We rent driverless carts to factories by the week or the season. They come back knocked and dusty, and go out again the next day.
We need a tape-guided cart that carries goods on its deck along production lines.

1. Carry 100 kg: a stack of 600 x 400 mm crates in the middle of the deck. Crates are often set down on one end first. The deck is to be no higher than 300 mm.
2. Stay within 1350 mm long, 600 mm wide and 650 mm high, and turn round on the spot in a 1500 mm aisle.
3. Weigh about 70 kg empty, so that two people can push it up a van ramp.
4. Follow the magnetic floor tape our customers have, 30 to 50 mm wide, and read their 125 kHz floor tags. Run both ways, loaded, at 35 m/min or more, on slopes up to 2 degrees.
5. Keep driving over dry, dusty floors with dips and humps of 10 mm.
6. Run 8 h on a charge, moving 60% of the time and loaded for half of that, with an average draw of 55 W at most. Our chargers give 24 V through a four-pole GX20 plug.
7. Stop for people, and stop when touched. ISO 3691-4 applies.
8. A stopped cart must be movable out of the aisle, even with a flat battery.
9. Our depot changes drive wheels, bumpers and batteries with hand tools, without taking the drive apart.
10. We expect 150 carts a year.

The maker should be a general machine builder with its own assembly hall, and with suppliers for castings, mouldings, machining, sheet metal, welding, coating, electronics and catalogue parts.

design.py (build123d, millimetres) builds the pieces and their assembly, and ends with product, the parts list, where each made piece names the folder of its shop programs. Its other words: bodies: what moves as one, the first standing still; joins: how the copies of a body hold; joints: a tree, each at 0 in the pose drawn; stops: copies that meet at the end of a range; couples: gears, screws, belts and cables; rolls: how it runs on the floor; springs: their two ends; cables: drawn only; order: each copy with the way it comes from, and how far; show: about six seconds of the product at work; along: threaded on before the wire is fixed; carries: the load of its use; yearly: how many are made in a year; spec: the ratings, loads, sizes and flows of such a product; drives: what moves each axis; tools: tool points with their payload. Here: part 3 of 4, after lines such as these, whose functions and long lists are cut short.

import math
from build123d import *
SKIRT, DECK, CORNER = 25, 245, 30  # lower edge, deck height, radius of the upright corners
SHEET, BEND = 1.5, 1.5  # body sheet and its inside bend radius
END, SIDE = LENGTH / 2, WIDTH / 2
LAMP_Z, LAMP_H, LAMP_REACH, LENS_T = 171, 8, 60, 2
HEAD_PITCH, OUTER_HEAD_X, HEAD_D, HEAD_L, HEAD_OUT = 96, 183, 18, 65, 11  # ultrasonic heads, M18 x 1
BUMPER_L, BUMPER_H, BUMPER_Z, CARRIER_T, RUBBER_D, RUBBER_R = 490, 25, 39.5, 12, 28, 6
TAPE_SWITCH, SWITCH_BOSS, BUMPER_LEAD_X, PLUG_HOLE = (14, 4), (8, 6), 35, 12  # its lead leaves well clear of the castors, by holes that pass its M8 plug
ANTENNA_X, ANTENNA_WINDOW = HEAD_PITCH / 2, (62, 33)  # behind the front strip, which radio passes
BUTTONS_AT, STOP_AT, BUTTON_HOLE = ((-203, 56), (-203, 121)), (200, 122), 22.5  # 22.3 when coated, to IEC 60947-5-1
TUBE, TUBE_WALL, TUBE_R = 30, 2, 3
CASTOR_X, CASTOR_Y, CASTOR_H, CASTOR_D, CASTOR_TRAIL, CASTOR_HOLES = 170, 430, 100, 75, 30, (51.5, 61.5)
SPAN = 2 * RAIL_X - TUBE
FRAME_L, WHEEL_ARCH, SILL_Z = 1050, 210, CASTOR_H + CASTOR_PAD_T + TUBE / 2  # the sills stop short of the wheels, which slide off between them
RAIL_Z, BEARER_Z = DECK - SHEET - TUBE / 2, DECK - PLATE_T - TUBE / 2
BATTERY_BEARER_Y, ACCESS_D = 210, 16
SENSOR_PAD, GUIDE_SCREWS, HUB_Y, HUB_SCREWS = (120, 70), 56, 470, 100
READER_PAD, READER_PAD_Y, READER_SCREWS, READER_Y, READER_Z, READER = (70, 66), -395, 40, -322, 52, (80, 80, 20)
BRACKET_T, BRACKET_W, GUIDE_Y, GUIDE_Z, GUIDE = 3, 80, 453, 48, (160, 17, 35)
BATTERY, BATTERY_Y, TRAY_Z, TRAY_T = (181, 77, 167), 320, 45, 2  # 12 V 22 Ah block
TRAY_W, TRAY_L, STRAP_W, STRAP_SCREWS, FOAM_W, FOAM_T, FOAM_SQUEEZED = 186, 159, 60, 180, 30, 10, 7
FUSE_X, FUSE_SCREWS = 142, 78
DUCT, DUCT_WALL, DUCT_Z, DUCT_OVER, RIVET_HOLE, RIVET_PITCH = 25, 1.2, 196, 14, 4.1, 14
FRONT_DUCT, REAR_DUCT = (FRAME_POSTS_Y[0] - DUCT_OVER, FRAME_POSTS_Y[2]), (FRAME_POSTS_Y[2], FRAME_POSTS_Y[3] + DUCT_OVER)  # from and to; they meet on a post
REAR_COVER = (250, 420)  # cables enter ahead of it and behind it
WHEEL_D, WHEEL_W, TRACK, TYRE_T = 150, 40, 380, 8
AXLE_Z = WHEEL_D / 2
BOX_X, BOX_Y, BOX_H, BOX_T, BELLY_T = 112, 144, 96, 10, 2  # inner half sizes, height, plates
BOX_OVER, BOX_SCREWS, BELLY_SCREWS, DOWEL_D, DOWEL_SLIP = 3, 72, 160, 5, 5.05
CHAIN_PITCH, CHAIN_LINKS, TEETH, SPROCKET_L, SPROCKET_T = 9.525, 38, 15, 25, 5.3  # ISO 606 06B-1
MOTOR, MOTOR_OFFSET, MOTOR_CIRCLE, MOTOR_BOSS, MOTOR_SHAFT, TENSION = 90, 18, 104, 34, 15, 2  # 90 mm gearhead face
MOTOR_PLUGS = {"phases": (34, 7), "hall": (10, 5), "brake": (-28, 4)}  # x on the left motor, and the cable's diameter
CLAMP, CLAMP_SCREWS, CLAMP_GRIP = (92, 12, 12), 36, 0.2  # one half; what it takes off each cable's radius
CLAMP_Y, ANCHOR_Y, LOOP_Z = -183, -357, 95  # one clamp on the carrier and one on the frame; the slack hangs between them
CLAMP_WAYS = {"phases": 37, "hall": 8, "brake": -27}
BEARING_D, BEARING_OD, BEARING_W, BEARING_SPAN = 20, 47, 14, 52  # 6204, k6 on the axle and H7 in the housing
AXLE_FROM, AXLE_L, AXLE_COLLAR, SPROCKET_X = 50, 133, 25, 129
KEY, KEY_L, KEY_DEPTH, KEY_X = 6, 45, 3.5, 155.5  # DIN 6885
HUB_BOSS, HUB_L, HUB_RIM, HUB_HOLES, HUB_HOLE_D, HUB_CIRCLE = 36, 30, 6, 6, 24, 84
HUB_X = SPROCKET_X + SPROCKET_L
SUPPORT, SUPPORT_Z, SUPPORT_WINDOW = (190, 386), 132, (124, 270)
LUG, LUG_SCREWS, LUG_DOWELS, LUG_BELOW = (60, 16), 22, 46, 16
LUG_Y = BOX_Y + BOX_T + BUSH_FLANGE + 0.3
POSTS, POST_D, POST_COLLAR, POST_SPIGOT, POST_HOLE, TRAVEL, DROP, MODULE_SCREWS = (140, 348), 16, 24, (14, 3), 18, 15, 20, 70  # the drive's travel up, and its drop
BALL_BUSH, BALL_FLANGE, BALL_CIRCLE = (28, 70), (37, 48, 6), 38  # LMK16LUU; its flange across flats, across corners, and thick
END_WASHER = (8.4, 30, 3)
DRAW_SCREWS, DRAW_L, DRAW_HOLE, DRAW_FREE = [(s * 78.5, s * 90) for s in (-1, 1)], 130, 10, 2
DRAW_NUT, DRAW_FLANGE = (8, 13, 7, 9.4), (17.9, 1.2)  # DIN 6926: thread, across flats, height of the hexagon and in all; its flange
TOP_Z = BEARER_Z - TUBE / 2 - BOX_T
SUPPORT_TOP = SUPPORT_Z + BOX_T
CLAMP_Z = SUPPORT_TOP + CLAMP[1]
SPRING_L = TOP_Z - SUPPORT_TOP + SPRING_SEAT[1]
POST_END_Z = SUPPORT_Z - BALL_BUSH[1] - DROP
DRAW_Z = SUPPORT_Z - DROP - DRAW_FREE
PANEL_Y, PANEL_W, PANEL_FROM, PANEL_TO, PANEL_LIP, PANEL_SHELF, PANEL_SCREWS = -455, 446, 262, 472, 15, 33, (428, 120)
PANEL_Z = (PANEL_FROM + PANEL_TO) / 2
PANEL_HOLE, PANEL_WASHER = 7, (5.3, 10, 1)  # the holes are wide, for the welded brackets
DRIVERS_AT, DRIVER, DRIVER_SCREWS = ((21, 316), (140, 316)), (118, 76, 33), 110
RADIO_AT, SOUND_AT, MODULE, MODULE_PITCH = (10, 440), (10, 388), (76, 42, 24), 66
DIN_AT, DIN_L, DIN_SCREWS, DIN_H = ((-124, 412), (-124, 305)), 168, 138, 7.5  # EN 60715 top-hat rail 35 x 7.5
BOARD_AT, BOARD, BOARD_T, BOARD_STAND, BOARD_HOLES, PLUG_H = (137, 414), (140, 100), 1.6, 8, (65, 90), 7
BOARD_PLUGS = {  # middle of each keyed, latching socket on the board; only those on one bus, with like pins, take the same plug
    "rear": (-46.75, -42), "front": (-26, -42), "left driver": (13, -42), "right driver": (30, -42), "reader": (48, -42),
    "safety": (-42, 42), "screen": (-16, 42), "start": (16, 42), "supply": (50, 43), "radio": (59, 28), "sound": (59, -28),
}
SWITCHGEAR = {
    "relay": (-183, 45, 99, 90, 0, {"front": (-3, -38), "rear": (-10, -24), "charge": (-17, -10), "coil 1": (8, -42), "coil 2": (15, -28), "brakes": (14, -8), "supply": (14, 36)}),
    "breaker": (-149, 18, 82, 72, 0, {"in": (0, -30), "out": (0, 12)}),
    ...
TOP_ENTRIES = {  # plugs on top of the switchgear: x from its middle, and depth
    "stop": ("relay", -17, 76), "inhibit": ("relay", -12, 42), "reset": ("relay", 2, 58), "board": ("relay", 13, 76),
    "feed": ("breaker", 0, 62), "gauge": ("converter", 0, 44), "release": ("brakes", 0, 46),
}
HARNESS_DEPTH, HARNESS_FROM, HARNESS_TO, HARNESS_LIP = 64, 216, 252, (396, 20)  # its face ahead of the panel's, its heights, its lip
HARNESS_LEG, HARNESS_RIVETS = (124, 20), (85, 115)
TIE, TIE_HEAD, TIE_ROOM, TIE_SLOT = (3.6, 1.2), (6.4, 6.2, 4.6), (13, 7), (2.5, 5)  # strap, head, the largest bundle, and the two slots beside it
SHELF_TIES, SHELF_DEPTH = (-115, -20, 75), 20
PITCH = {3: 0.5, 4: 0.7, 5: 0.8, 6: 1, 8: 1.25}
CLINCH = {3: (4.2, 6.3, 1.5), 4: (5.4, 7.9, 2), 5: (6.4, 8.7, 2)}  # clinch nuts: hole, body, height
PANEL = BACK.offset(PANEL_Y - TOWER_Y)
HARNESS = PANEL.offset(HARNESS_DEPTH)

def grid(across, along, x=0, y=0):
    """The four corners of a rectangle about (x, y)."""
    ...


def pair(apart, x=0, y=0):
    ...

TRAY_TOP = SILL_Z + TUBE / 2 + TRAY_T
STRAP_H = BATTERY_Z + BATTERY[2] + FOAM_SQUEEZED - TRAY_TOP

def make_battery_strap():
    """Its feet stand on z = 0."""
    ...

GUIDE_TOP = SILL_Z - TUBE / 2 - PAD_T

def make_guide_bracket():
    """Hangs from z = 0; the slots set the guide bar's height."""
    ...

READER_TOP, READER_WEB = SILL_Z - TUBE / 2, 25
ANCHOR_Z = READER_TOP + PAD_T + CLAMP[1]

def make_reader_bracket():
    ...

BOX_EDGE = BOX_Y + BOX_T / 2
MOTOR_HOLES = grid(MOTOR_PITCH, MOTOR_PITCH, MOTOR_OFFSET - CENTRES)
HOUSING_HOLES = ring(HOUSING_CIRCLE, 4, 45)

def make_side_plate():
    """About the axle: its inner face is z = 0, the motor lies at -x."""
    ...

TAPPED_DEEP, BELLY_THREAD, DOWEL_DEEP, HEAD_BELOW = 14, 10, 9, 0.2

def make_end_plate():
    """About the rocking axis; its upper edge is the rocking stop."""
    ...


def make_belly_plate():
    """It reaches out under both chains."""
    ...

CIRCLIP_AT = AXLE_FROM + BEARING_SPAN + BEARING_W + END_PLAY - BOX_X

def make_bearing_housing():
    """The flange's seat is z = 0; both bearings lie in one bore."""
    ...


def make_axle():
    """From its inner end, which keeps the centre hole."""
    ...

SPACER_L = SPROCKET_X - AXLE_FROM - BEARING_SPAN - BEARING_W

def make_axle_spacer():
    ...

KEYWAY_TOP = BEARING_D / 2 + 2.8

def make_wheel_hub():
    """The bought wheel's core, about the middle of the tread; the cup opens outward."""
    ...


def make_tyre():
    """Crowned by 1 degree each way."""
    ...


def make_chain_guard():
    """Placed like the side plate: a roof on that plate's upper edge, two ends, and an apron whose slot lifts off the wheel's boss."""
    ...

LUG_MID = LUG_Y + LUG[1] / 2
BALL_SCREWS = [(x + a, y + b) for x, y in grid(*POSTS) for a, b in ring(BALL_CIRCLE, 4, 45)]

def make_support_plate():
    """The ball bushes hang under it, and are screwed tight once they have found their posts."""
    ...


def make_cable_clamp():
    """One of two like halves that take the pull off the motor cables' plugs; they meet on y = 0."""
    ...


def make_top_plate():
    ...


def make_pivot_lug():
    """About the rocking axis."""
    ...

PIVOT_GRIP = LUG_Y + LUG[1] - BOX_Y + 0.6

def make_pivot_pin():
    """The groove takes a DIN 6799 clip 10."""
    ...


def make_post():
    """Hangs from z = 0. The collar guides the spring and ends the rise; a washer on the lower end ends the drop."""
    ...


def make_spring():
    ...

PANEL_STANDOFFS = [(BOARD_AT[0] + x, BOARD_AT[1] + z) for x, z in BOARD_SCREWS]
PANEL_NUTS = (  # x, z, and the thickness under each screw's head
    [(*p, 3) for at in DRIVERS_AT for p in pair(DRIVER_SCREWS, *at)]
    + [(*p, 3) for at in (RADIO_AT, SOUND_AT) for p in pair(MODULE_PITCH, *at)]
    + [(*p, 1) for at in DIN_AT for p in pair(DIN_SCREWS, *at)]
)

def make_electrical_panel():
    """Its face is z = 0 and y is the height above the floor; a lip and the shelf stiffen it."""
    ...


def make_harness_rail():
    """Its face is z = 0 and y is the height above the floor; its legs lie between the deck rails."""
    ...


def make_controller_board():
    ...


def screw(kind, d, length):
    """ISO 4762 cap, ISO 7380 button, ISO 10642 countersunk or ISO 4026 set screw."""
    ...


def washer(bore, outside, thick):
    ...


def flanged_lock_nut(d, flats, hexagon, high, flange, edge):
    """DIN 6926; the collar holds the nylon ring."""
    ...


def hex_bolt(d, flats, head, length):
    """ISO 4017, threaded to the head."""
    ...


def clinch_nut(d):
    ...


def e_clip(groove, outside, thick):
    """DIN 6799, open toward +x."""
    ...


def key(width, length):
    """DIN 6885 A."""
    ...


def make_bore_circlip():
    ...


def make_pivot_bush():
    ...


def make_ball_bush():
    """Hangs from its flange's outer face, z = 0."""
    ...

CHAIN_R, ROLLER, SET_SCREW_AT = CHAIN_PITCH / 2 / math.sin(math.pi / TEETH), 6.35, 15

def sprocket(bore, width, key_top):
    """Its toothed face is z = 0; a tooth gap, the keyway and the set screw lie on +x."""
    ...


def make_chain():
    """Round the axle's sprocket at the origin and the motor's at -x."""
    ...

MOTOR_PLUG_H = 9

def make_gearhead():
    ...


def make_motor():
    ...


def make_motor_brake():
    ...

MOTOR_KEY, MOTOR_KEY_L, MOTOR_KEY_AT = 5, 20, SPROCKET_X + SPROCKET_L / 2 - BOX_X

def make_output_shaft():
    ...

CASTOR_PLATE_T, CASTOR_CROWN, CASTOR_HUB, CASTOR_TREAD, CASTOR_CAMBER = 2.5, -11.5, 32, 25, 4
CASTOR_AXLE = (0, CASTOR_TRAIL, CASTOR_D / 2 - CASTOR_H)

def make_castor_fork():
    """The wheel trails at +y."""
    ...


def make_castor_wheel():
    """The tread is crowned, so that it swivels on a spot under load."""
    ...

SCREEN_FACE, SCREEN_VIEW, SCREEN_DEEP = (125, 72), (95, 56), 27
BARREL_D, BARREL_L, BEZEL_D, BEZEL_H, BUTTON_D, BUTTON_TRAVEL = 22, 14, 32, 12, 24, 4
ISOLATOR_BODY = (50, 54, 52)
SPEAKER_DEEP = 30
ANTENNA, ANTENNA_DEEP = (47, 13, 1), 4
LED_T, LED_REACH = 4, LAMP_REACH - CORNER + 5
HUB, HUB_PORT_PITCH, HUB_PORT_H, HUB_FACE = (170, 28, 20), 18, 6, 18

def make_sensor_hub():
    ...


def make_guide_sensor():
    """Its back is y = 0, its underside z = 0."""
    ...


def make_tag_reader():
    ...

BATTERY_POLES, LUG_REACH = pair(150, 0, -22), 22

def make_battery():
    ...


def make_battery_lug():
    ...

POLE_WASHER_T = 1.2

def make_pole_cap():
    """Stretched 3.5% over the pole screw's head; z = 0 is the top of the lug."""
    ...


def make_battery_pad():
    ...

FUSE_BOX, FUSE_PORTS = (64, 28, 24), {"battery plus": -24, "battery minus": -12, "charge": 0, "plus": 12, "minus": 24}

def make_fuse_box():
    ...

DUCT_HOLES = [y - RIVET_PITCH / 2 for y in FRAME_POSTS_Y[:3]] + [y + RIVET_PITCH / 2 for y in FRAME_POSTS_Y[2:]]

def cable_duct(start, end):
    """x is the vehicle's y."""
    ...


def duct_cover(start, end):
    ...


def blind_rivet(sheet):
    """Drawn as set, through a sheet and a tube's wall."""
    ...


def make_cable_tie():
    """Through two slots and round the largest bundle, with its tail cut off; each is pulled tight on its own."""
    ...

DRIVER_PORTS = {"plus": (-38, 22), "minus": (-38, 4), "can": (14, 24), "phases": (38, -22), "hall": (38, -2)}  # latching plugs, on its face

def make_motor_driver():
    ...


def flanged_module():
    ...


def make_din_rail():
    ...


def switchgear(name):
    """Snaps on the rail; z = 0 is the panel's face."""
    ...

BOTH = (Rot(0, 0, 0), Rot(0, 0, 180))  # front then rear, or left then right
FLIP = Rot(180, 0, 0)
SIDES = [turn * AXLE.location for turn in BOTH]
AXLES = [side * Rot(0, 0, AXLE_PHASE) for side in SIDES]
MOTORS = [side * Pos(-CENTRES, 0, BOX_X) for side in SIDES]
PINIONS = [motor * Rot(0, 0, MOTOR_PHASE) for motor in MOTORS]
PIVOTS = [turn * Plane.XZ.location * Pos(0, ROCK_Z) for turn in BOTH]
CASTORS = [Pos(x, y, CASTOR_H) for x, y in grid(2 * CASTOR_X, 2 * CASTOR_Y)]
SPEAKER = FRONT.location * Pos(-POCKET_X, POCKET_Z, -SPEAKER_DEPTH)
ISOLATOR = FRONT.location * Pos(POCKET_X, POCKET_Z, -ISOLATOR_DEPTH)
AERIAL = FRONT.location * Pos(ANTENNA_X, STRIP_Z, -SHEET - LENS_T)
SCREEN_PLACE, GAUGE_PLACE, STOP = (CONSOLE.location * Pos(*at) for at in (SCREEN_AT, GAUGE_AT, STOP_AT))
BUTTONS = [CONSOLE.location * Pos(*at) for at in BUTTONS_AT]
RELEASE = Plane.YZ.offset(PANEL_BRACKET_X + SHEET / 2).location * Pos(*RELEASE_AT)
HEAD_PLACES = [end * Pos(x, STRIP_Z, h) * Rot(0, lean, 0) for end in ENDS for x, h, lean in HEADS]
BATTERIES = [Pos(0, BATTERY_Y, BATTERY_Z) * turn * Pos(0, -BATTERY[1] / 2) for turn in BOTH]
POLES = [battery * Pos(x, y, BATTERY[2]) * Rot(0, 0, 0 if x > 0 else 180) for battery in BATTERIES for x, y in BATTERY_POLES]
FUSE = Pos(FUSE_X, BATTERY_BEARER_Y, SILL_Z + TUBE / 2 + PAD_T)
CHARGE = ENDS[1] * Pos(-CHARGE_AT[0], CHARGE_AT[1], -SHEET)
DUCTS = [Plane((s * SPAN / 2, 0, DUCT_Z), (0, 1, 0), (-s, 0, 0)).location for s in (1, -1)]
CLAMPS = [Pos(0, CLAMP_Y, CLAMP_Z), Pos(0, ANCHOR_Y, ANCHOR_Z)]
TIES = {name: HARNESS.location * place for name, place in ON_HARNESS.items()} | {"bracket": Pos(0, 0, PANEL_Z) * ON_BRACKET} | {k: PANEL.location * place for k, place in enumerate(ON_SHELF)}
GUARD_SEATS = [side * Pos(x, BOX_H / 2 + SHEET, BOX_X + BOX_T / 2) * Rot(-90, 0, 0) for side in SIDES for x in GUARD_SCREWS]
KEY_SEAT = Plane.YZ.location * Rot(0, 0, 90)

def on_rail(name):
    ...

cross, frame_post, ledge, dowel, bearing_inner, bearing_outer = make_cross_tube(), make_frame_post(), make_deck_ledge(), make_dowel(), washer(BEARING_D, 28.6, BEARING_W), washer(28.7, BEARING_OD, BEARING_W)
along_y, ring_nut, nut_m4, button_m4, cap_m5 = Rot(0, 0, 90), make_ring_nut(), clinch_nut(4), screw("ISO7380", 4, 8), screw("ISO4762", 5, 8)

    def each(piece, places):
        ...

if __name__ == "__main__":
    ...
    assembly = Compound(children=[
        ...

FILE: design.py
        *each(make_castor_fork(), CASTORS),  # Castor fork
        *each(make_castor_wheel(), [castor * Pos(*CASTOR_AXLE) * Plane.YZ.location for castor in CASTORS]),  # Castor wheel
        *each(screw("ISO4762", 8, 12), [castor * Pos(x, y, -CASTOR_PLATE_T) * FLIP for castor in CASTORS for x, y in grid(*CASTOR_HOLES)]),  # Castor screw, thread lock
        *each(make_sensor_hub(), [turn * Pos(0, -HUB_Y, SILL_Z - TUBE / 2) for turn in BOTH]),  # Sensor hub
        *each(screw("ISO4762", 5, 12), [turn * Pos(x, y, GUIDE_TOP) * FLIP for turn in BOTH for x, y in pair(HUB_SCREWS, 0, -HUB_Y)]),  # Hub screw
        *each(make_guide_bracket(), [turn * Pos(0, -CASTOR_Y, GUIDE_TOP) for turn in BOTH]),  # Guide bracket
        *each(make_guide_sensor(), [turn * Pos(0, -GUIDE_Y, SKIRT) for turn in BOTH]),  # Guide sensor
        Pos(0, READER_PAD_Y, READER_TOP) * make_reader_bracket(),  # Reader bracket-1
        Pos(0, READER_Y, READER_Z) * make_tag_reader(),  # Tag reader-1
        *each(cap_m5, [turn * Pos(x, y, GUIDE_TOP - BRACKET_T) * FLIP for turn in BOTH for x, y in pair(GUIDE_SCREWS, 0, -CASTOR_Y)]),  # Bracket screw, thread lock
        *each(cap_m5, [Pos(x, y, READER_TOP - BRACKET_T) * FLIP for x, y in pair(READER_SCREWS, 0, READER_PAD_Y)]),  # Bracket screw, thread lock
        *each(screw("ISO4762", 5, 10), [turn * Pos(x, BRACKET_T - GUIDE_Y, GUIDE_Z) * Rot(-90, 0, 0) for turn in BOTH for x, _ in pair(GUIDE_SCREWS)] + [Pos(x, y, READER_Z + BRACKET_T) for x, y in pair(READER_SCREWS, 0, READER_Y)]),  # Sensor screw, nylon patch

        *each(make_side_plate(), [side * Pos(0, 0, BOX_X) for side in SIDES]),  # Side plate
        *each(make_end_plate(), [pivot * Pos(0, 0, BOX_Y) for pivot in PIVOTS]),  # End plate
        *each(dowel, [side * Pos(x, 0, BOX_X - 8) for side in SIDES for x, _ in pair(2 * BOX_EDGE)]),  # Box dowel
        *each(screw("ISO4762", 5, 20), [side * Pos(x, y, BOX_X + BOX_T) for side in SIDES for x, y in grid(2 * BOX_EDGE, BOX_SCREWS)]),  # Box screw
        Pos(0, 0, AXLE_Z - BOX_H / 2) * make_belly_plate(),  # Belly plate-1
        *each(screw("ISO7380", 4, 10), [Pos(x, y, AXLE_Z - BOX_H / 2 - BELLY_T) * FLIP for x, y in grid(BELLY_SCREWS, 2 * BOX_EDGE)]),  # Belly screw, thread lock
        *each(make_bearing_housing(), [side * Pos(0, 0, BOX_X) for side in SIDES]),  # Bearing housing
        *each(screw("ISO4762", 6, 20), [side * Pos(x, y, BOX_X - BOX_T) * FLIP for side in SIDES for x, y in HOUSING_HOLES]),  # Housing screw
        *each(bearing_outer, [side * Pos(0, 0, AXLE_FROM + z) for side in SIDES for z in (0, BEARING_SPAN)]),  # Bearing outer ring
        *each(bearing_inner, [side * Pos(0, 0, AXLE_FROM + z) for side in SIDES for z in (0, BEARING_SPAN)]),  # Bearing inner ring
        *each(make_bore_circlip(), [side * Pos(0, 0, BOX_X + CIRCLIP_AT) for side in SIDES]),  # Bore circlip
        *each(make_axle(), [axle * Pos(0, 0, AXLE_FROM) for axle in AXLES]),  # Axle
        *each(make_axle_spacer(), [axle * Pos(0, 0, SPROCKET_X - SPACER_L) for axle in AXLES]),  # Axle spacer
        *each(key(KEY, KEY_L), [axle * Pos(BEARING_D / 2 - KEY_DEPTH, 0, KEY_X) * KEY_SEAT for axle in AXLES]),  # Axle key
        *each(sprocket(BEARING_D, KEY, KEYWAY_TOP), [axle * Pos(0, 0, SPROCKET_X) for axle in AXLES]),  # Axle sprocket
        *each(make_wheel_hub(), [axle * Pos(0, 0, TRACK / 2) for axle in AXLES]),  # Wheel hub
        *each(make_tyre(), [axle * Pos(0, 0, TRACK / 2) for axle in AXLES]),  # Tyre
        *each(washer(*END_WASHER), [axle * Pos(0, 0, HUB_X + HUB_L) for axle in AXLES]),  # Wheel washer
        *each(screw("ISO4762", 8, 20), [axle * Pos(0, 0, HUB_X + HUB_L + END_WASHER[2]) for axle in AXLES]),  # Wheel screw, thread lock
        *each(make_gearhead(), MOTORS),  # Gearhead
        *each(make_motor(), MOTORS),  # Motor
        *each(make_motor_brake(), MOTORS),  # Motor brake
        *each(make_output_shaft(), PINIONS),  # Output shaft
        *each(washer(6.4, 12, 1.6), [side * Pos(x, y, BOX_X + BOX_T) for side in SIDES for x, y in MOTOR_HOLES]),  # Motor washer
        *each(screw("ISO4762", 6, 22), [side * Pos(x, y, BOX_X + BOX_T + 1.6) for side in SIDES for x, y in MOTOR_HOLES]),  # Motor screw
        *each(key(MOTOR_KEY, MOTOR_KEY_L), [pinion * Pos(MOTOR_SHAFT / 2 - 3, 0, MOTOR_KEY_AT) * KEY_SEAT for pinion in PINIONS]),  # Motor key
        *each(sprocket(MOTOR_SHAFT, MOTOR_KEY, MOTOR_SHAFT / 2 + 2.3), [pinion * Pos(0, 0, SPROCKET_X - BOX_X) for pinion in PINIONS]),  # Motor sprocket
        *each(screw("ISO4026", 5, 5), [axle * Pos(BEARING_D / 2 - KEY_DEPTH + KEY + 5, 0, SPROCKET_X + SET_SCREW_AT) * Plane.YZ.location for axle in AXLES]
              + [pinion * Pos(MOTOR_SHAFT / 2 - 3 + MOTOR_KEY + 5, 0, SPROCKET_X - BOX_X + SET_SCREW_AT) * Plane.YZ.location for pinion in PINIONS]),  # Set screw, thread lock
        *each(make_chain(), [side * Pos(0, 0, SPROCKET_X + SPROCKET_T / 2) for side in SIDES]),  # Chain
        *each(make_chain_guard(), [side * Pos(0, 0, BOX_X) for side in SIDES]),  # Chain guard
        *each(screw("ISO7380", 5, 10), GUARD_SEATS),  # Guard screw, thread lock
        *each(make_pivot_bush(), [pivot * Pos(0, 0, BOX_Y + BOX_T) for pivot in PIVOTS]),  # Pivot bush
        *each(make_pivot_lug(), [pivot * Pos(0, 0, LUG_Y) for pivot in PIVOTS]),  # Pivot lug
        *each(make_pivot_pin(), [pivot * Pos(0, 0, LUG_Y + LUG[1]) for pivot in PIVOTS]),  # Pivot pin
        *each(e_clip(10, 20, 1.2), [pivot * Pos(0, 0, LUG_Y + LUG[1] - PIVOT_GRIP - 1.2) * along_y for pivot in PIVOTS]),  # Pivot clip
        Pos(0, 0, SUPPORT_Z) * make_support_plate(),  # Support plate-1
        *each(dowel, [Pos(x, y, SUPPORT_Z - 8) for x, y in grid(LUG_DOWELS, 2 * LUG_MID)]),  # Lug dowel
        *each(screw("ISO4762", 6, 20), [Pos(x, y, SUPPORT_TOP) for x, y in grid(LUG_SCREWS, 2 * LUG_MID)]),  # Lug screw
        *each(make_cable_clamp(), [clamp * Rot(a, 0, 0) for clamp in CLAMPS for a in (90, -90)]),  # Cable clamp
        *each(screw("ISO4762", 4, 30), [clamp * Pos(x, y, CLAMP[1]) for clamp in CLAMPS for x, y in pair(CLAMP_SCREWS)]),  # Clamp screw, nylon patch
        *each(make_ball_bush(), [Pos(x, y, SUPPORT_Z) for x, y in grid(*POSTS)]),  # Linear ball bush
        *each(screw("ISO4762", 4, 16), [Pos(x, y, SUPPORT_Z - BALL_FLANGE[2]) * FLIP for x, y in BALL_SCREWS]),  # Flange screw, thread lock
        *each(make_spring(), [Pos(x, y, TOP_Z - SPRING_L) for x, y in grid(*POSTS)]),  # Spring

        *each(make_post(), [Pos(x, y, TOP_Z) for x, y in grid(*POSTS)]),  # Post
        *each(washer(*END_WASHER), [Pos(x, y, POST_END_Z) * FLIP for x, y in grid(*POSTS)]),  # Post washer
        *each(screw("ISO4762", 8, 16), [Pos(x, y, POST_END_Z - END_WASHER[2]) * FLIP for x, y in grid(*POSTS)]),  # Post end screw, thread lock
        Pos(0, 0, TOP_Z) * make_top_plate(),  # Top plate-1
        *each(screw("ISO10642", 8, 20), [Pos(x, y, TOP_Z + BOX_T - HEAD_BELOW) for x, y in grid(*POSTS)]),  # Post screw, thread lock
        *each(hex_bolt(8, 13, 5.3, DRAW_L), [Pos(x, y, TOP_Z + BOX_T) for x, y in DRAW_SCREWS]),  # Draw screw, nylon patch
        *each(flanged_lock_nut(*DRAW_NUT, *DRAW_FLANGE), [Pos(x, y, DRAW_Z) * FLIP for x, y in DRAW_SCREWS]),  # Draw nut, thread lock
        *each(screw("ISO4762", 8, 12), [Pos(x, y, TOP_Z + BOX_T + TUBE_WALL) for x, y in grid(MODULE_SCREWS, POSTS[1])]),  # Module screw, thread lock

        *each(make_battery(), BATTERIES),  # Battery
        *each(make_battery_lug(), POLES),  # Battery lug
        *each(washer(5.1, 9.2, POLE_WASHER_T), [pole * Pos(0, 0, 1) for pole in POLES]),  # Pole spring washer
        *each(cap_m5, [pole * Pos(0, 0, 1 + POLE_WASHER_T) for pole in POLES]),  # Pole screw
        *each(make_pole_cap(), [pole * Pos(0, 0, 1) for pole in POLES]),  # Pole cap
        Pos(0, BATTERY_Y, TRAY_TOP + STRAP_H - FOAM_T) * make_battery_pad(),  # Battery pad-1
        Pos(0, BATTERY_Y, TRAY_TOP) * make_battery_strap(),  # Battery strap-1
        *each(clinch_nut(5), [Pos(0, y, TRAY_TOP - TRAY_T) * FLIP for y, _ in pair(STRAP_SCREWS, BATTERY_Y)]),  # Strap nut
        *each(cap_m5, [Pos(0, y, TRAY_TOP + TRAY_T) for y, _ in pair(STRAP_SCREWS, BATTERY_Y)]),  # Strap screw, thread lock
        FUSE * make_fuse_box(),  # Fuse box-1
        *each(cable_duct(*FRONT_DUCT), DUCTS),  # Cable duct
        *each(duct_cover(*FRONT_DUCT), DUCTS),  # Duct cover
        *each(cable_duct(*REAR_DUCT), DUCTS),  # Rear cable duct
        *each(duct_cover(*REAR_COVER), DUCTS),  # Rear duct cover
        *each(blind_rivet(DUCT_WALL), [duct * Pos(x, 0, DUCT_WALL) for duct in DUCTS for x in DUCT_HOLES]),  # Duct rivet
        HARNESS.location * make_harness_rail(),  # Harness rail-1
        *each(blind_rivet(SHEET), [HARNESS.location * Pos(s * (SHEET - SPAN / 2), RAIL_Z, along) * Rot(0, 90 * s, 0) for s in (1, -1) for along in HARNESS_RIVETS]),  # Harness rivet
        *each(make_cable_tie(), TIES.values()),  # Cable tie
        *each(button_m4, [FUSE * Pos(x, y, 3) for x, y in pair(FUSE_SCREWS)]),  # Fuse box screw, nylon patch
        PANEL.location * make_electrical_panel(),  # Electrical panel-1
        *each(clinch_nut(5), [PANEL.location * Pos(x, z, -2 * SHEET) * FLIP for x, z in grid(*PANEL_SCREWS, 0, PANEL_Z)]),  # Bracket nut
        *each(screw("ISO7380", 5, 10), [PANEL.location * Pos(x, z, PANEL_WASHER[2]) for x, z in grid(*PANEL_SCREWS, 0, PANEL_Z)]),  # Panel screw, thread lock
        *each(washer(*PANEL_WASHER), [PANEL.location * Pos(x, z) for x, z in grid(*PANEL_SCREWS, 0, PANEL_Z)]),  # Panel washer
        *each(nut_m4, [PANEL.location * Pos(x, z, -SHEET) * FLIP for x, z, _ in PANEL_NUTS]),  # Panel nut
        *each(button_m4, [PANEL.location * Pos(*p) for p in PANEL_NUTS[:8]]),  # Device screw, nylon patch
        *each(screw("ISO7380", 4, 6), [PANEL.location * Pos(*p) for p in PANEL_NUTS[8:]]),  # Rail screw, nylon patch
        *each(washer(3, CLINCH[3][0], BOARD_STAND), [PANEL.location * Pos(x, z, -SHEET) for x, z in PANEL_STANDOFFS]),  # Board standoff
        PANEL.location * Pos(*BOARD_AT, BOARD_STAND - SHEET) * make_controller_board(),  # Controller board-1
        *each(screw("ISO7380", 3, 6), [PANEL.location * Pos(x, z, BOARD_STAND - SHEET + BOARD_T) for x, z in PANEL_STANDOFFS]),  # Board screw
        *each(make_motor_driver(), [PANEL.location * Pos(*at) for at in DRIVERS_AT]),  # Motor driver
        PANEL.location * Pos(*RADIO_AT) * flanged_module(),  # Radio-1
        PANEL.location * Pos(*SOUND_AT) * flanged_module(),  # Sound unit-1
        *each(make_din_rail(), [PANEL.location * Pos(*at) for at in DIN_AT]),  # DIN rail
        on_rail("breaker") * switchgear("breaker"),  # Control breaker-1
        on_rail("guard") * switchgear("guard"),  # Undervoltage relay-1
        on_rail("converter") * switchgear("converter"),  # DC converter-1
        on_rail("brakes") * switchgear("brakes"),  # Brake controller-1
        *each(switchgear("contactor 1"), [on_rail("contactor 1"), on_rail("contactor 2")]),  # Contactor
        on_rail("relay") * switchgear("relay"),  # Safety relay-1
        on_rail("terminals") * switchgear("terminals"),  # Terminal block-1
    ])

# ---------------------------------------------------------------- wiring


def lead(d, colour, *corners, on=()):
    """A cable along straight runs with round bends; on names the bodies that carry its first corners."""
    p = [Vector(c) for c in corners]
    ways = [(b - a).normalized() for a, b in zip(p, p[1:])]
    through = [(0, p[0], ways[0])]
    for k, (before, after) in enumerate(zip(ways, ways[1:]), 1):
        back = 3.4 * d * math.tan(math.radians(before.get_angle(after)) / 2)
        through += [(k, p[k] - before * back, before), (k, p[k] + after * back, after)]
    through.append((len(ways), p[-1], ways[-1]))
    return {"d": d, "finish": f"{colour} PVC", "through": [[on[k] if k < len(on) else "frame", [round(v, 2) for v in at], [round(v, 4) for v in way]] for k, at, way in through]}


def spot(place, x=0, y=0, z=0):
    return (place * Pos(x, y, z)).position


def panel(x, z, depth):
    return spot(PANEL.location, x, z, depth)


def port(device, name):
    x, _, _, deep, rail, ports = SWITCHGEAR[device]
    return panel(x + ports[name][0], DIN_AT[rail][1] + ports[name][1], deep - 3)


def driver(k, name):
    return panel(DRIVERS_AT[k][0] + DRIVER_PORTS[name][0], DRIVERS_AT[k][1] + DRIVER_PORTS[name][1], DRIVER[2] - 3)


def plug(name):
    return panel(BOARD_AT[0] + BOARD_PLUGS[name][0], BOARD_AT[1] + BOARD_PLUGS[name][1], BOARD_STAND - SHEET + BOARD_T + PLUG_H)


def before(point, depth):
    """In front of a point of the panel, in the layer of wires at this depth."""
    return Vector(point.X, PANEL_Y + depth, point.Z)


def jumper(d, colour, a, b, depth, *by):
    return lead(d, colour, a, before(a, depth), *[panel(x, z, depth) for x, z in by], before(b, depth), b)


def from_above(d, colour, name, z, *corners):
    """Ends in a plug on top of the switchgear, which it comes to at the height z."""
    device, along, depth = TOP_ENTRIES[name]
    x, _, h = SWITCHGEAR[device][:3]
    return lead(d, colour, *corners, panel(x + along, z, depth), panel(x + along, DIN_AT[0][1] + h / 2, depth))


def lane(tie, across, d, along=0):
    """Where a cable lies in a tie."""
    return spot(TIES[tie], across, along, d / 2)


def shelf(x, depth, d):
    return panel(x, PANEL_TO + d / 2, depth)


def from_below(d, colour, tie, across, low, end, depth, *corners, on=()):
    """Comes under the harness rail at the height low, rises through one of its ties, and leans over to its entry."""
    rise = lane(tie, across, d)
    return lead(d, colour, *corners, at_z(rise, low), at_z(rise, HARNESS_TO + 6), before(end, depth), end, on=on)


def driver_minus(k, way, across):
    """Down from a terminal, along the back of the harness rail, and up to a driver."""
    a, b, run = port("terminals", way), driver(k, "minus"), lane("drivers", across, 4)
    return lead(4, "black", a, (a.X, run.Y, a.Z), (a.X, run.Y, run.Z), (b.X, run.Y, run.Z), (b.X, run.Y, b.Z), b)


def to_isolator(terminal, across, low):
    """From under the harness rail's lip, and up the panel bracket."""
    rise = lane("bracket", across, 6)
    return [lane("isolator", across, 6, 17), lane("isolator", across, 6, -10), at_z(rise, low), at_z(rise, 348), at_z(terminal, 398), terminal]


def hub_port(turn, k):
    return spot(turn, k * HUB_PORT_PITCH, -HUB_Y, SILL_Z - TUBE / 2 + HUB[2] + HUB_PORT_H)


def at_z(point, z):
    return Vector(point.X, point.Y, z)


def end_leads(turn, heads):
    """From the five heads, two lamps, the bumper and the guide bar of one end to its hub."""
    leads, hub_z, face = [], SILL_Z - TUBE / 2 + HUB[2] / 2, -HUB_Y - HUB_FACE
    for head, k in zip(heads, (-1, 0, 1, -2, 2)):
        bend, z = spot(head, z=HEAD_OUT - HEAD_L - 15), 150 + 10 * (abs(k) > 1)
        leads.append(lead(4, "grey", spot(head, z=HEAD_OUT - HEAD_L), bend, at_z(bend, z), at_z(hub_port(turn, k), z), hub_port(turn, k)))
    for s in (-1, 1):
        x, y = SIDE - CORNER - LED_REACH, SHEET + LED_T / 2 - END
        leads.append(lead(3, "grey", spot(turn, s * x, y, LAMP_Z), spot(turn, s * (x - 60), y, LAMP_Z), at_z(hub_port(turn, 3 * s), LAMP_Z), hub_port(turn, 3 * s)))
    x, y = BUMPER_LEAD_X, face - 20
    leads.append(lead(4, "yellow", *[spot(turn, *p) for p in ((x, SWITCH_BOSS[1] - END - CARRIER_T, BUMPER_Z), (x, y, BUMPER_Z), (x, y, hub_z), (x, face, hub_z))]))
    bar = -GUIDE_Y - GUIDE[1] / 2
    leads.append(lead(4, "grey", *[spot(turn, *p) for p in ((-60, bar, SKIRT + GUIDE[2] + 5), (-60, bar, 84), (-x, y, 84), (-x, y, hub_z), (-x, face, hub_z))]))
    return leads


def motor_leads(k):
    """Up through the support plate, through the carrier's clamp, a hanging loop and the frame's clamp, then to the driver or the brake controller."""
    leads, on = [], 2 * ["drive box"] + 2 * ["carrier"]
    for name, (x, d) in MOTOR_PLUGS.items():
        start = spot(MOTORS[k], MOTOR_OFFSET, MOTOR / 2 + MOTOR_PLUG_H, x - BOX_X)
        way = spot(BOTH[k], CLAMP_WAYS[name]).X
        loop = [start, at_z(start, CLAMP_Z), (way, CLAMP_Y + 20, CLAMP_Z), (way, CLAMP_Y - 30, CLAMP_Z), (way, (CLAMP_Y + ANCHOR_Y) / 2, LOOP_Z), (way, ANCHOR_Y + 20, ANCHOR_Z)]
        if name == "brake":
            leads.append(from_below(d, "grey", "brakes", -4 * k, 190, port("brakes", HANDS[k]), 72 + 8 * k, *loop, (way, ANCHOR_Y - 21, ANCHOR_Z), (way, ANCHOR_Y - 21, ANCHOR_Z + 25), on=on))
        else:
            across = (TIE_ROOM[0] - d) / 2 * (1 if (name == "hall") == (k == 0) else -1)
            leads.append(from_below(d, "orange" if name == "phases" else "grey", HANDS[k], across, 200 - across, driver(k, name), 68 if name == "phases" else 84,
                                    *loop, (way, lane(HANDS[k], across, d).Y, ANCHOR_Z), on=on))
    return leads


def fuse(name):
    return spot(FUSE, FUSE_PORTS[name], 0, FUSE_BOX[2])


HANDS = ("left", "right")
LUG_ENDS = [spot(pole, LUG_REACH, 0, 3.5) for pole in POLES]
DUCT_IN, DUCT_OUT, DUCT_LOW, DUCT_HIGH = SPAN / 2 - DUCT / 2 - 5, SPAN / 2 - DUCT / 2 + 4, DUCT_Z - 7, DUCT_Z + 7  # the lanes in a duct
DUCT_FRONT, DUCT_GAP, DUCT_REAR = FRONT_DUCT[0] - 15, BATTERY_BEARER_Y - 50, REAR_COVER[1] + 20  # where cables turn in and out
ISOLATOR_IN, ISOLATOR_OUT = (spot(ISOLATOR, x, -ISOLATOR_BODY[1] / 2, -24) for x in (15, -15))
RADIO_AERIAL, RADIO_PORT, SOUND_OUT, SOUND_PORT = (panel(at[0] + x, at[1], MODULE[2]) for at in (RADIO_AT, SOUND_AT) for x in (-14, 14))
RELEASE_IN, RELEASE_OUT, RELEASE_SIGNAL = (spot(RELEASE, x, y, -30) for x, y in ((-5, -19), (-5, 19), (5, 19)))
TAG_PLUG = Vector(-READER[0] / 2 - 5, READER_Y, READER_Z - READER[2] / 2)
OVER = PANEL_TO + 14  # the height at which leads cross the shelf
INNER, MIDDLE, OUTER = SHELF_DEPTH - 5, SHELF_DEPTH - 1.5, SHELF_DEPTH + 3.5  # the lanes on it

# Supply rails
#   Battery, 24 V, 30 A: two 12 V 22 Ah blocks in series, 6 mm2 to the fuse box, along the left duct to the isolator and the terminals.
#     Only the charge socket, with its own 10 A fuse, lies ahead of the isolator.
#   Drive, 24 V, 24 A at peak: terminals, two contactors (32 A) in series, 2.5 mm2 to each driver (6 A rated, 12 A peak, with an inrush limiter).
#     Each driver has two cables to its gearmotor: phases (3 x 1.5 mm2) and Hall sensors (5 V).
#   Control, 24 V, 2.5 A: terminals, 4 A breaker, undervoltage relay, DC converter, then the controller board (1.1 A) and the safety relay (0.9 A with its coils).
#     The board makes 5 V and 3.3 V, and passes 24 V on to screen, radio, reader (RS-485), sound unit and both hubs.
#     A third core brings it the battery's volts: it calls for a charge under 23.2 V, and starts no route under 22.8 V.
#     After 30 s under 21.6 V (1.8 V a cell) the undervoltage relay cuts this rail; the contactors drop, the brakes set, and 1 mA is left.
#   Brakes, 24 V, 0.6 A: the brake controller lifts both coils (7 W each) at 24 V, holds them at 12 V, and switches them off on the coil side.
#     A two-channel output of the safety relay feeds it, only while all is safe and the board gives LIFT; so the board sets the brakes at every halt, and nothing latches.
#     Its second input comes from the breaker through the stop button's third NC contact and the release button, and is live only while that is held.
#   Draw: 24.5 W standing, 45 W on a shift that moves 60% of the time, half of it laden (360 Wh in 8 h); always moving and laden it lasts 5.5 h.
# Inputs and outputs
#   Each hub fires its five ultrasonic heads in turn and sends their distances on CAN; it also takes a guide bar (CAN), two lamps and a bumper edge.
#     One trunk goes to the board, and one cable with the edge and the hub's two stop contacts to the safety relay.
#     Under 1.2 m its clear signal falls and the board slows to 0.1 m/s, from which a stop takes 11 mm, within the bumper's 14 mm of overtravel.
#     Under 0.4 m, or if a head or a wire fails, its contacts open; from full speed a stop takes 0.25 m.
#   The drivers are on CAN. The start button and the relay's status go to inputs of the board; the gauge reads the battery at the converter's input.
#   A 12-core cable takes the board's heartbeat, AHEAD, ASTERN, DOCK and LIFT to the safety relay, and with them each driver's own direction and speed pulses.
#     AHEAD arms the front hub's contacts, ASTERN the rear hub's, a spin both. An armed hub drops contactors and brakes; they come back by themselves
#     2 s after it is clear or the other way is asked for, so the vehicle can always back off.
#     DOCK mutes the armed hub for 10 s at most, and only at 0.1 m/s or less; the edges stay live.
#   The relay latches off for: the stop button (2 NC), an edge, a lost heartbeat, wheels that run against the command, the bridge in the charger's plug,
#     or the release button's NC contact. The second green button resets it, if both mirror contacts have closed.
#   The release button springs back. Held, it lifts the brakes with the motors cut, to push the vehicle off a pressed edge; the stop button and the isolator override it.
#   The 24 V circuit floats: nothing is tied to the body. Red, black and blue leads are single cores; the others are sheathed cables with all their device's cores.
CABLES = [
    # Battery and fuse box
    lead(6, "red", LUG_ENDS[1], at_z(Vector(fuse("battery plus").X, LUG_ENDS[1].Y), LUG_ENDS[1].Z), at_z(fuse("battery plus"), LUG_ENDS[1].Z), fuse("battery plus")),
    lead(6, "black", LUG_ENDS[2], at_z(Vector(fuse("battery minus").X, LUG_ENDS[2].Y), LUG_ENDS[2].Z), at_z(fuse("battery minus"), LUG_ENDS[2].Z), fuse("battery minus")),
    lead(6, "black", LUG_ENDS[0], LUG_ENDS[0] - Vector(25, 0), LUG_ENDS[3] - Vector(25, 0), LUG_ENDS[3]),
    lead(6, "grey", spot(CHARGE, 4, 0, -8.5), spot(CHARGE, 4, 0, -60), (DUCT_IN, DUCT_REAR, DUCT_Z), (DUCT_IN, 232, DUCT_Z), at_z(fuse("charge"), DUCT_Z), fuse("charge")),
    lead(6, "red", fuse("plus"), at_z(fuse("plus"), DUCT_LOW), (DUCT_IN, DUCT_GAP, DUCT_LOW), (DUCT_IN, DUCT_FRONT + 6, DUCT_LOW), (170, -355, DUCT_LOW), *to_isolator(ISOLATOR_IN, -3.5, 213)),
    from_below(6, "black", "minus", 3.5, DUCT_LOW, port("terminals", "lower 3"), 67, fuse("minus"), at_z(fuse("minus"), DUCT_LOW), (DUCT_OUT, DUCT_GAP + 10, DUCT_LOW), (DUCT_OUT, DUCT_FRONT, DUCT_LOW)),
    lead(6, "red", port("terminals", "lower 5"), before(port("terminals", "lower 5"), 86), lane("isolator", 3.5, 6, 36), *to_isolator(ISOLATOR_OUT, 3.5, 196)[1:]),
    # Drive rail
    jumper(5, "red", port("terminals", "upper 5"), port("contactor 1", "in"), 80),
    jumper(5, "red", port("contactor 1", "out 1"), port("contactor 2", "in"), 80),
    jumper(4, "red", port("contactor 2", "out 1"), driver(0, "plus"), 76),
    jumper(4, "red", port("contactor 2", "out 2"), driver(1, "plus"), 84),
    driver_minus(0, "lower 2", -2), driver_minus(1, "lower 1", 2),
    # Control rail
    jumper(3, "red", port("terminals", "upper 4"), port("breaker", "in"), 84),
    jumper(3, "red", port("breaker", "out"), port("guard", "in"), 82),
    jumper(3, "red", port("guard", "out"), port("converter", "plus"), 70),
    jumper(3, "black", port("guard", "minus"), port("terminals", "upper 1"), 76),
    jumper(3, "black", port("converter", "minus"), port("terminals", "upper 3"), 70),
    lead(4, "grey", port("converter", "out 1"), before(port("converter", "out 1"), 68), panel(-72, OVER - 5, 66), panel(-52, OVER - 5, MIDDLE), shelf(-30, MIDDLE, 4), shelf(140, MIDDLE, 4),
         shelf(160, 44, 4), before(plug("supply"), 44), plug("supply")),
    jumper(4, "grey", port("converter", "out 2"), port("relay", "supply"), 102),
    jumper(4, "grey", RADIO_PORT, plug("radio"), 46),
    jumper(4, "grey", SOUND_PORT, plug("sound"), 42),
    jumper(4, "violet", driver(0, "can"), plug("left driver"), 52, (120, 356)),
    jumper(4, "violet", driver(1, "can"), plug("right driver"), 52),
    # Stop circuit; each contactor's cable has two cores for its coil and two for its mirror contact
    jumper(4, "grey", port("relay", "coil 1"), port("contactor 1", "coil"), 102),
    jumper(4, "grey", port("relay", "coil 2"), port("contactor 2", "coil"), 102),
    jumper(4, "grey", port("relay", "brakes"), port("brakes", "in"), 102),
    jumper(3, "black", port("brakes", "minus"), port("terminals", "upper 2"), 92),
    from_above(6, "grey", "board", OVER, plug("safety"), before(plug("safety"), 48), panel(45, PANEL_TO + 6, 46), shelf(5, OUTER, 6), shelf(-140, OUTER, 6)),
    from_above(5, "yellow", "stop", spot(STOP, 0, 56, -35).Z, spot(STOP, 0, 19, -35)),
    from_above(3, "grey", "reset", OVER, spot(BUTTONS[1], 0, -19, -35), spot(BUTTONS[1], 0, -34, -35), panel(175, OVER - 6, 0), shelf(150, INNER, 3), shelf(-160, INNER, 3)),
    from_below(5, "yellow", "minus", -3.5, 174, port("relay", "front"), 112, hub_port(BOTH[0], 4), at_z(hub_port(BOTH[0], 4), 174)),
    from_below(5, "yellow", "stops", 2, DUCT_HIGH, port("relay", "rear"), 112, hub_port(BOTH[1], -4), at_z(hub_port(BOTH[1], -4), DUCT_HIGH), (DUCT_IN, DUCT_REAR - 5, DUCT_HIGH), (DUCT_IN, DUCT_FRONT, DUCT_HIGH)),
    from_below(4, "yellow", "stops", -2.5, DUCT_HIGH, port("relay", "charge"), 112, spot(CHARGE, -5, 0, -8.5), spot(CHARGE, -5, 0, -40), (DUCT_OUT, DUCT_REAR + 15, DUCT_HIGH), (DUCT_OUT, DUCT_FRONT, DUCT_HIGH)),
    # Brake release: breaker, stop button, release button, brake controller
    from_above(3, "red", "feed", spot(STOP, -10, 34, -35).Z, spot(STOP, -10, 19, -35), spot(STOP, -10, 34, -35)),
    lead(3, "red", spot(STOP, -10, -19, -35), spot(STOP, -10, -36, -35), panel(-185, 440, -13), panel(-RELEASE_IN.X, RELEASE_IN.Z - 14, -13), RELEASE_IN - Vector(0, 0, 14), RELEASE_IN),
    from_above(3, "blue", "release", OVER, RELEASE_OUT, at_z(RELEASE_OUT, OVER), panel(-150, OVER - 5, MIDDLE), shelf(-128, MIDDLE, 3), shelf(-104, MIDDLE, 3), panel(-85, OVER, MIDDLE)),
    from_above(3, "yellow", "inhibit", OVER - 6, RELEASE_SIGNAL, at_z(RELEASE_SIGNAL, OVER - 6)),
    # Console, speaker, antenna and sensors
    from_above(3, "grey", "gauge", OVER + 8, spot(GAUGE_PLACE, -18, 0, -20), spot(GAUGE_PLACE, -18, 0, -32)),
    lead(3, "grey", spot(BUTTONS[0], 5, 0, -40), spot(BUTTONS[0], plug("start").X - BUTTONS_AT[0][0], 0, -40), at_z(before(plug("start"), 52), OVER), before(plug("start"), 52), plug("start")),
    lead(5, "grey", spot(SCREEN_PLACE, z=-SCREEN_DEEP - 6), spot(SCREEN_PLACE, z=-SCREEN_DEEP - 24), panel(70, OVER, 56), before(plug("screen"), 56), plug("screen")),
    lead(3, "grey", spot(SPEAKER, z=-SPEAKER_DEEP), spot(SPEAKER, z=-SPEAKER_DEEP - 20), panel(125, OVER - 6, -25), panel(105, OVER - 6, OUTER), shelf(88, OUTER, 3), shelf(66, OUTER, 3), panel(58, PANEL_TO + 3, 39), before(SOUND_OUT, 39), SOUND_OUT),
    from_below(3, "grey", "brakes", 4, 205, RADIO_AERIAL, 60, spot(AERIAL, z=-ANTENNA_DEEP), spot(AERIAL, z=-ANTENNA_DEEP - 14), (ANTENNA_X, -490, 190)),
    from_below(5, "grey", "reader", 0, 208, plug("reader"), 60, TAG_PLUG, (-66, READER_Y, TAG_PLUG.Z), (-66, READER_Y, 80)),
    from_below(6, "grey", "trunks", 3, 190, plug("front"), 67, hub_port(BOTH[0], -4), at_z(hub_port(BOTH[0], -4), 190)),
    from_below(6, "grey", "trunks", -3, DUCT_LOW, plug("rear"), 67, hub_port(BOTH[1], 4), at_z(hub_port(BOTH[1], 4), DUCT_LOW), (-DUCT_OUT, DUCT_REAR, DUCT_LOW), (-DUCT_OUT, DUCT_FRONT, DUCT_LOW), (-97, -345, DUCT_LOW)),
    *motor_leads(0), *motor_leads(1), *end_leads(BOTH[0], HEAD_PLACES[:5]), *end_leads(BOTH[1], HEAD_PLACES[5:]),
]


# ---------------------------------------------------------------- product


def copies(name, *numbers):
    return [f"{name}-{n}" for n in numbers or (1,)]


def span(name, first, last):
    return copies(name, *range(first, last + 1))


def made(name, material, finish, **more):
    return {name: {"folder": name.lower().replace(" ", "_"), "material": material, "finish": finish, **more}}


def bought(name, what, finish=None, grams=None, material=None, threads=None, **more):
    entry = {"bought": what, "finish": finish, "grams": grams, "material": material, "threads": threads, **more}
    return {name: {k: v for k, v in entry.items() if v is not None}}


def thread(d, start, end, male=False, pitch=None):
    return {"male": male, "d": d, "pitch": pitch or PITCH[d], "from": list(start), "to": list(end)}


def threads(d, points, z0, z1, **more):
    return [thread(d, (x, y, z0), (x, y, z1), **more) for x, y in points]


STEEL, MILD, ALLOY, BENDABLE, YELLOW = "steel DC01", "mild steel S235", "aluminium 6061-T6", "aluminium 5052-H32", "#f4f010 paint"
BLACK, GREY, RED, ZINC = "black plastic", "grey plastic", "#d80c0c plastic", "zinc steel"
GEARMOTOR = "brushless gear motor 24 V 100 W, 3000 rpm, 0.32 N m, 90 mm gearbox 30:1, Hall encoder, spring-applied brake 0.5 N m 7 W"
WHEEL_UNIT = "drive wheel 150 x 40, polyurethane 92 Shore A cast and bonded on an aluminium core, bore 20 H7 with a 6 mm keyway, 200 kg"
CASTOR = "swivel castor with a 75 mm crowned polyurethane wheel, 100 high, 100 kg, four-hole plate"
HANDLE_UNIT = "recessed folding handle 120 x 74, stainless"
SCREEN_UNIT = "touch screen 4.3 inch, 128 x 102, 24 V 5 W, RS-485"
BUTTON_UNIT = "green push button for a 22 mm hole, 32 mm bezel, spring return, 1 NO, 24 V 3 A"
RELEASE_UNIT = "blue push button for a 22 mm hole, 32 mm bezel, spring return, 1 NO + 1 NC, 24 V 3 A"
STOP_UNIT = "emergency stop mushroom switch for a 22 mm hole, latching, turn to release, 3 NC, 24 V 3 A"
GAUGE_UNIT = "battery gauge 24 V, LCD, snap-in 58 x 29"
ISOLATOR_UNIT = "rotary isolator switch 32 A, 22 mm single-hole mounting, red knob"
CHARGE_UNIT = "keyed charge socket GX20, reverse type with 4 female contacts, 10 A, mounted from behind in a hole with a flat"
DUCT_UNIT = "PVC wiring duct 25 x 25 with a snap-on cover"
SENSOR_UNIT = "ultrasonic sensor M18 x 1, 24 V 0.5 W, 0.1 to 1.5 m, with lock nut"
BARREL = threads(BARREL_D, [(0, 0)], -1, 4 - BARREL_L, male=True, pitch=1.5)
BARREL_NUT = threads(BARREL_D, [(0, 0)], 0, -6, pitch=1.5)

PIECES = {}
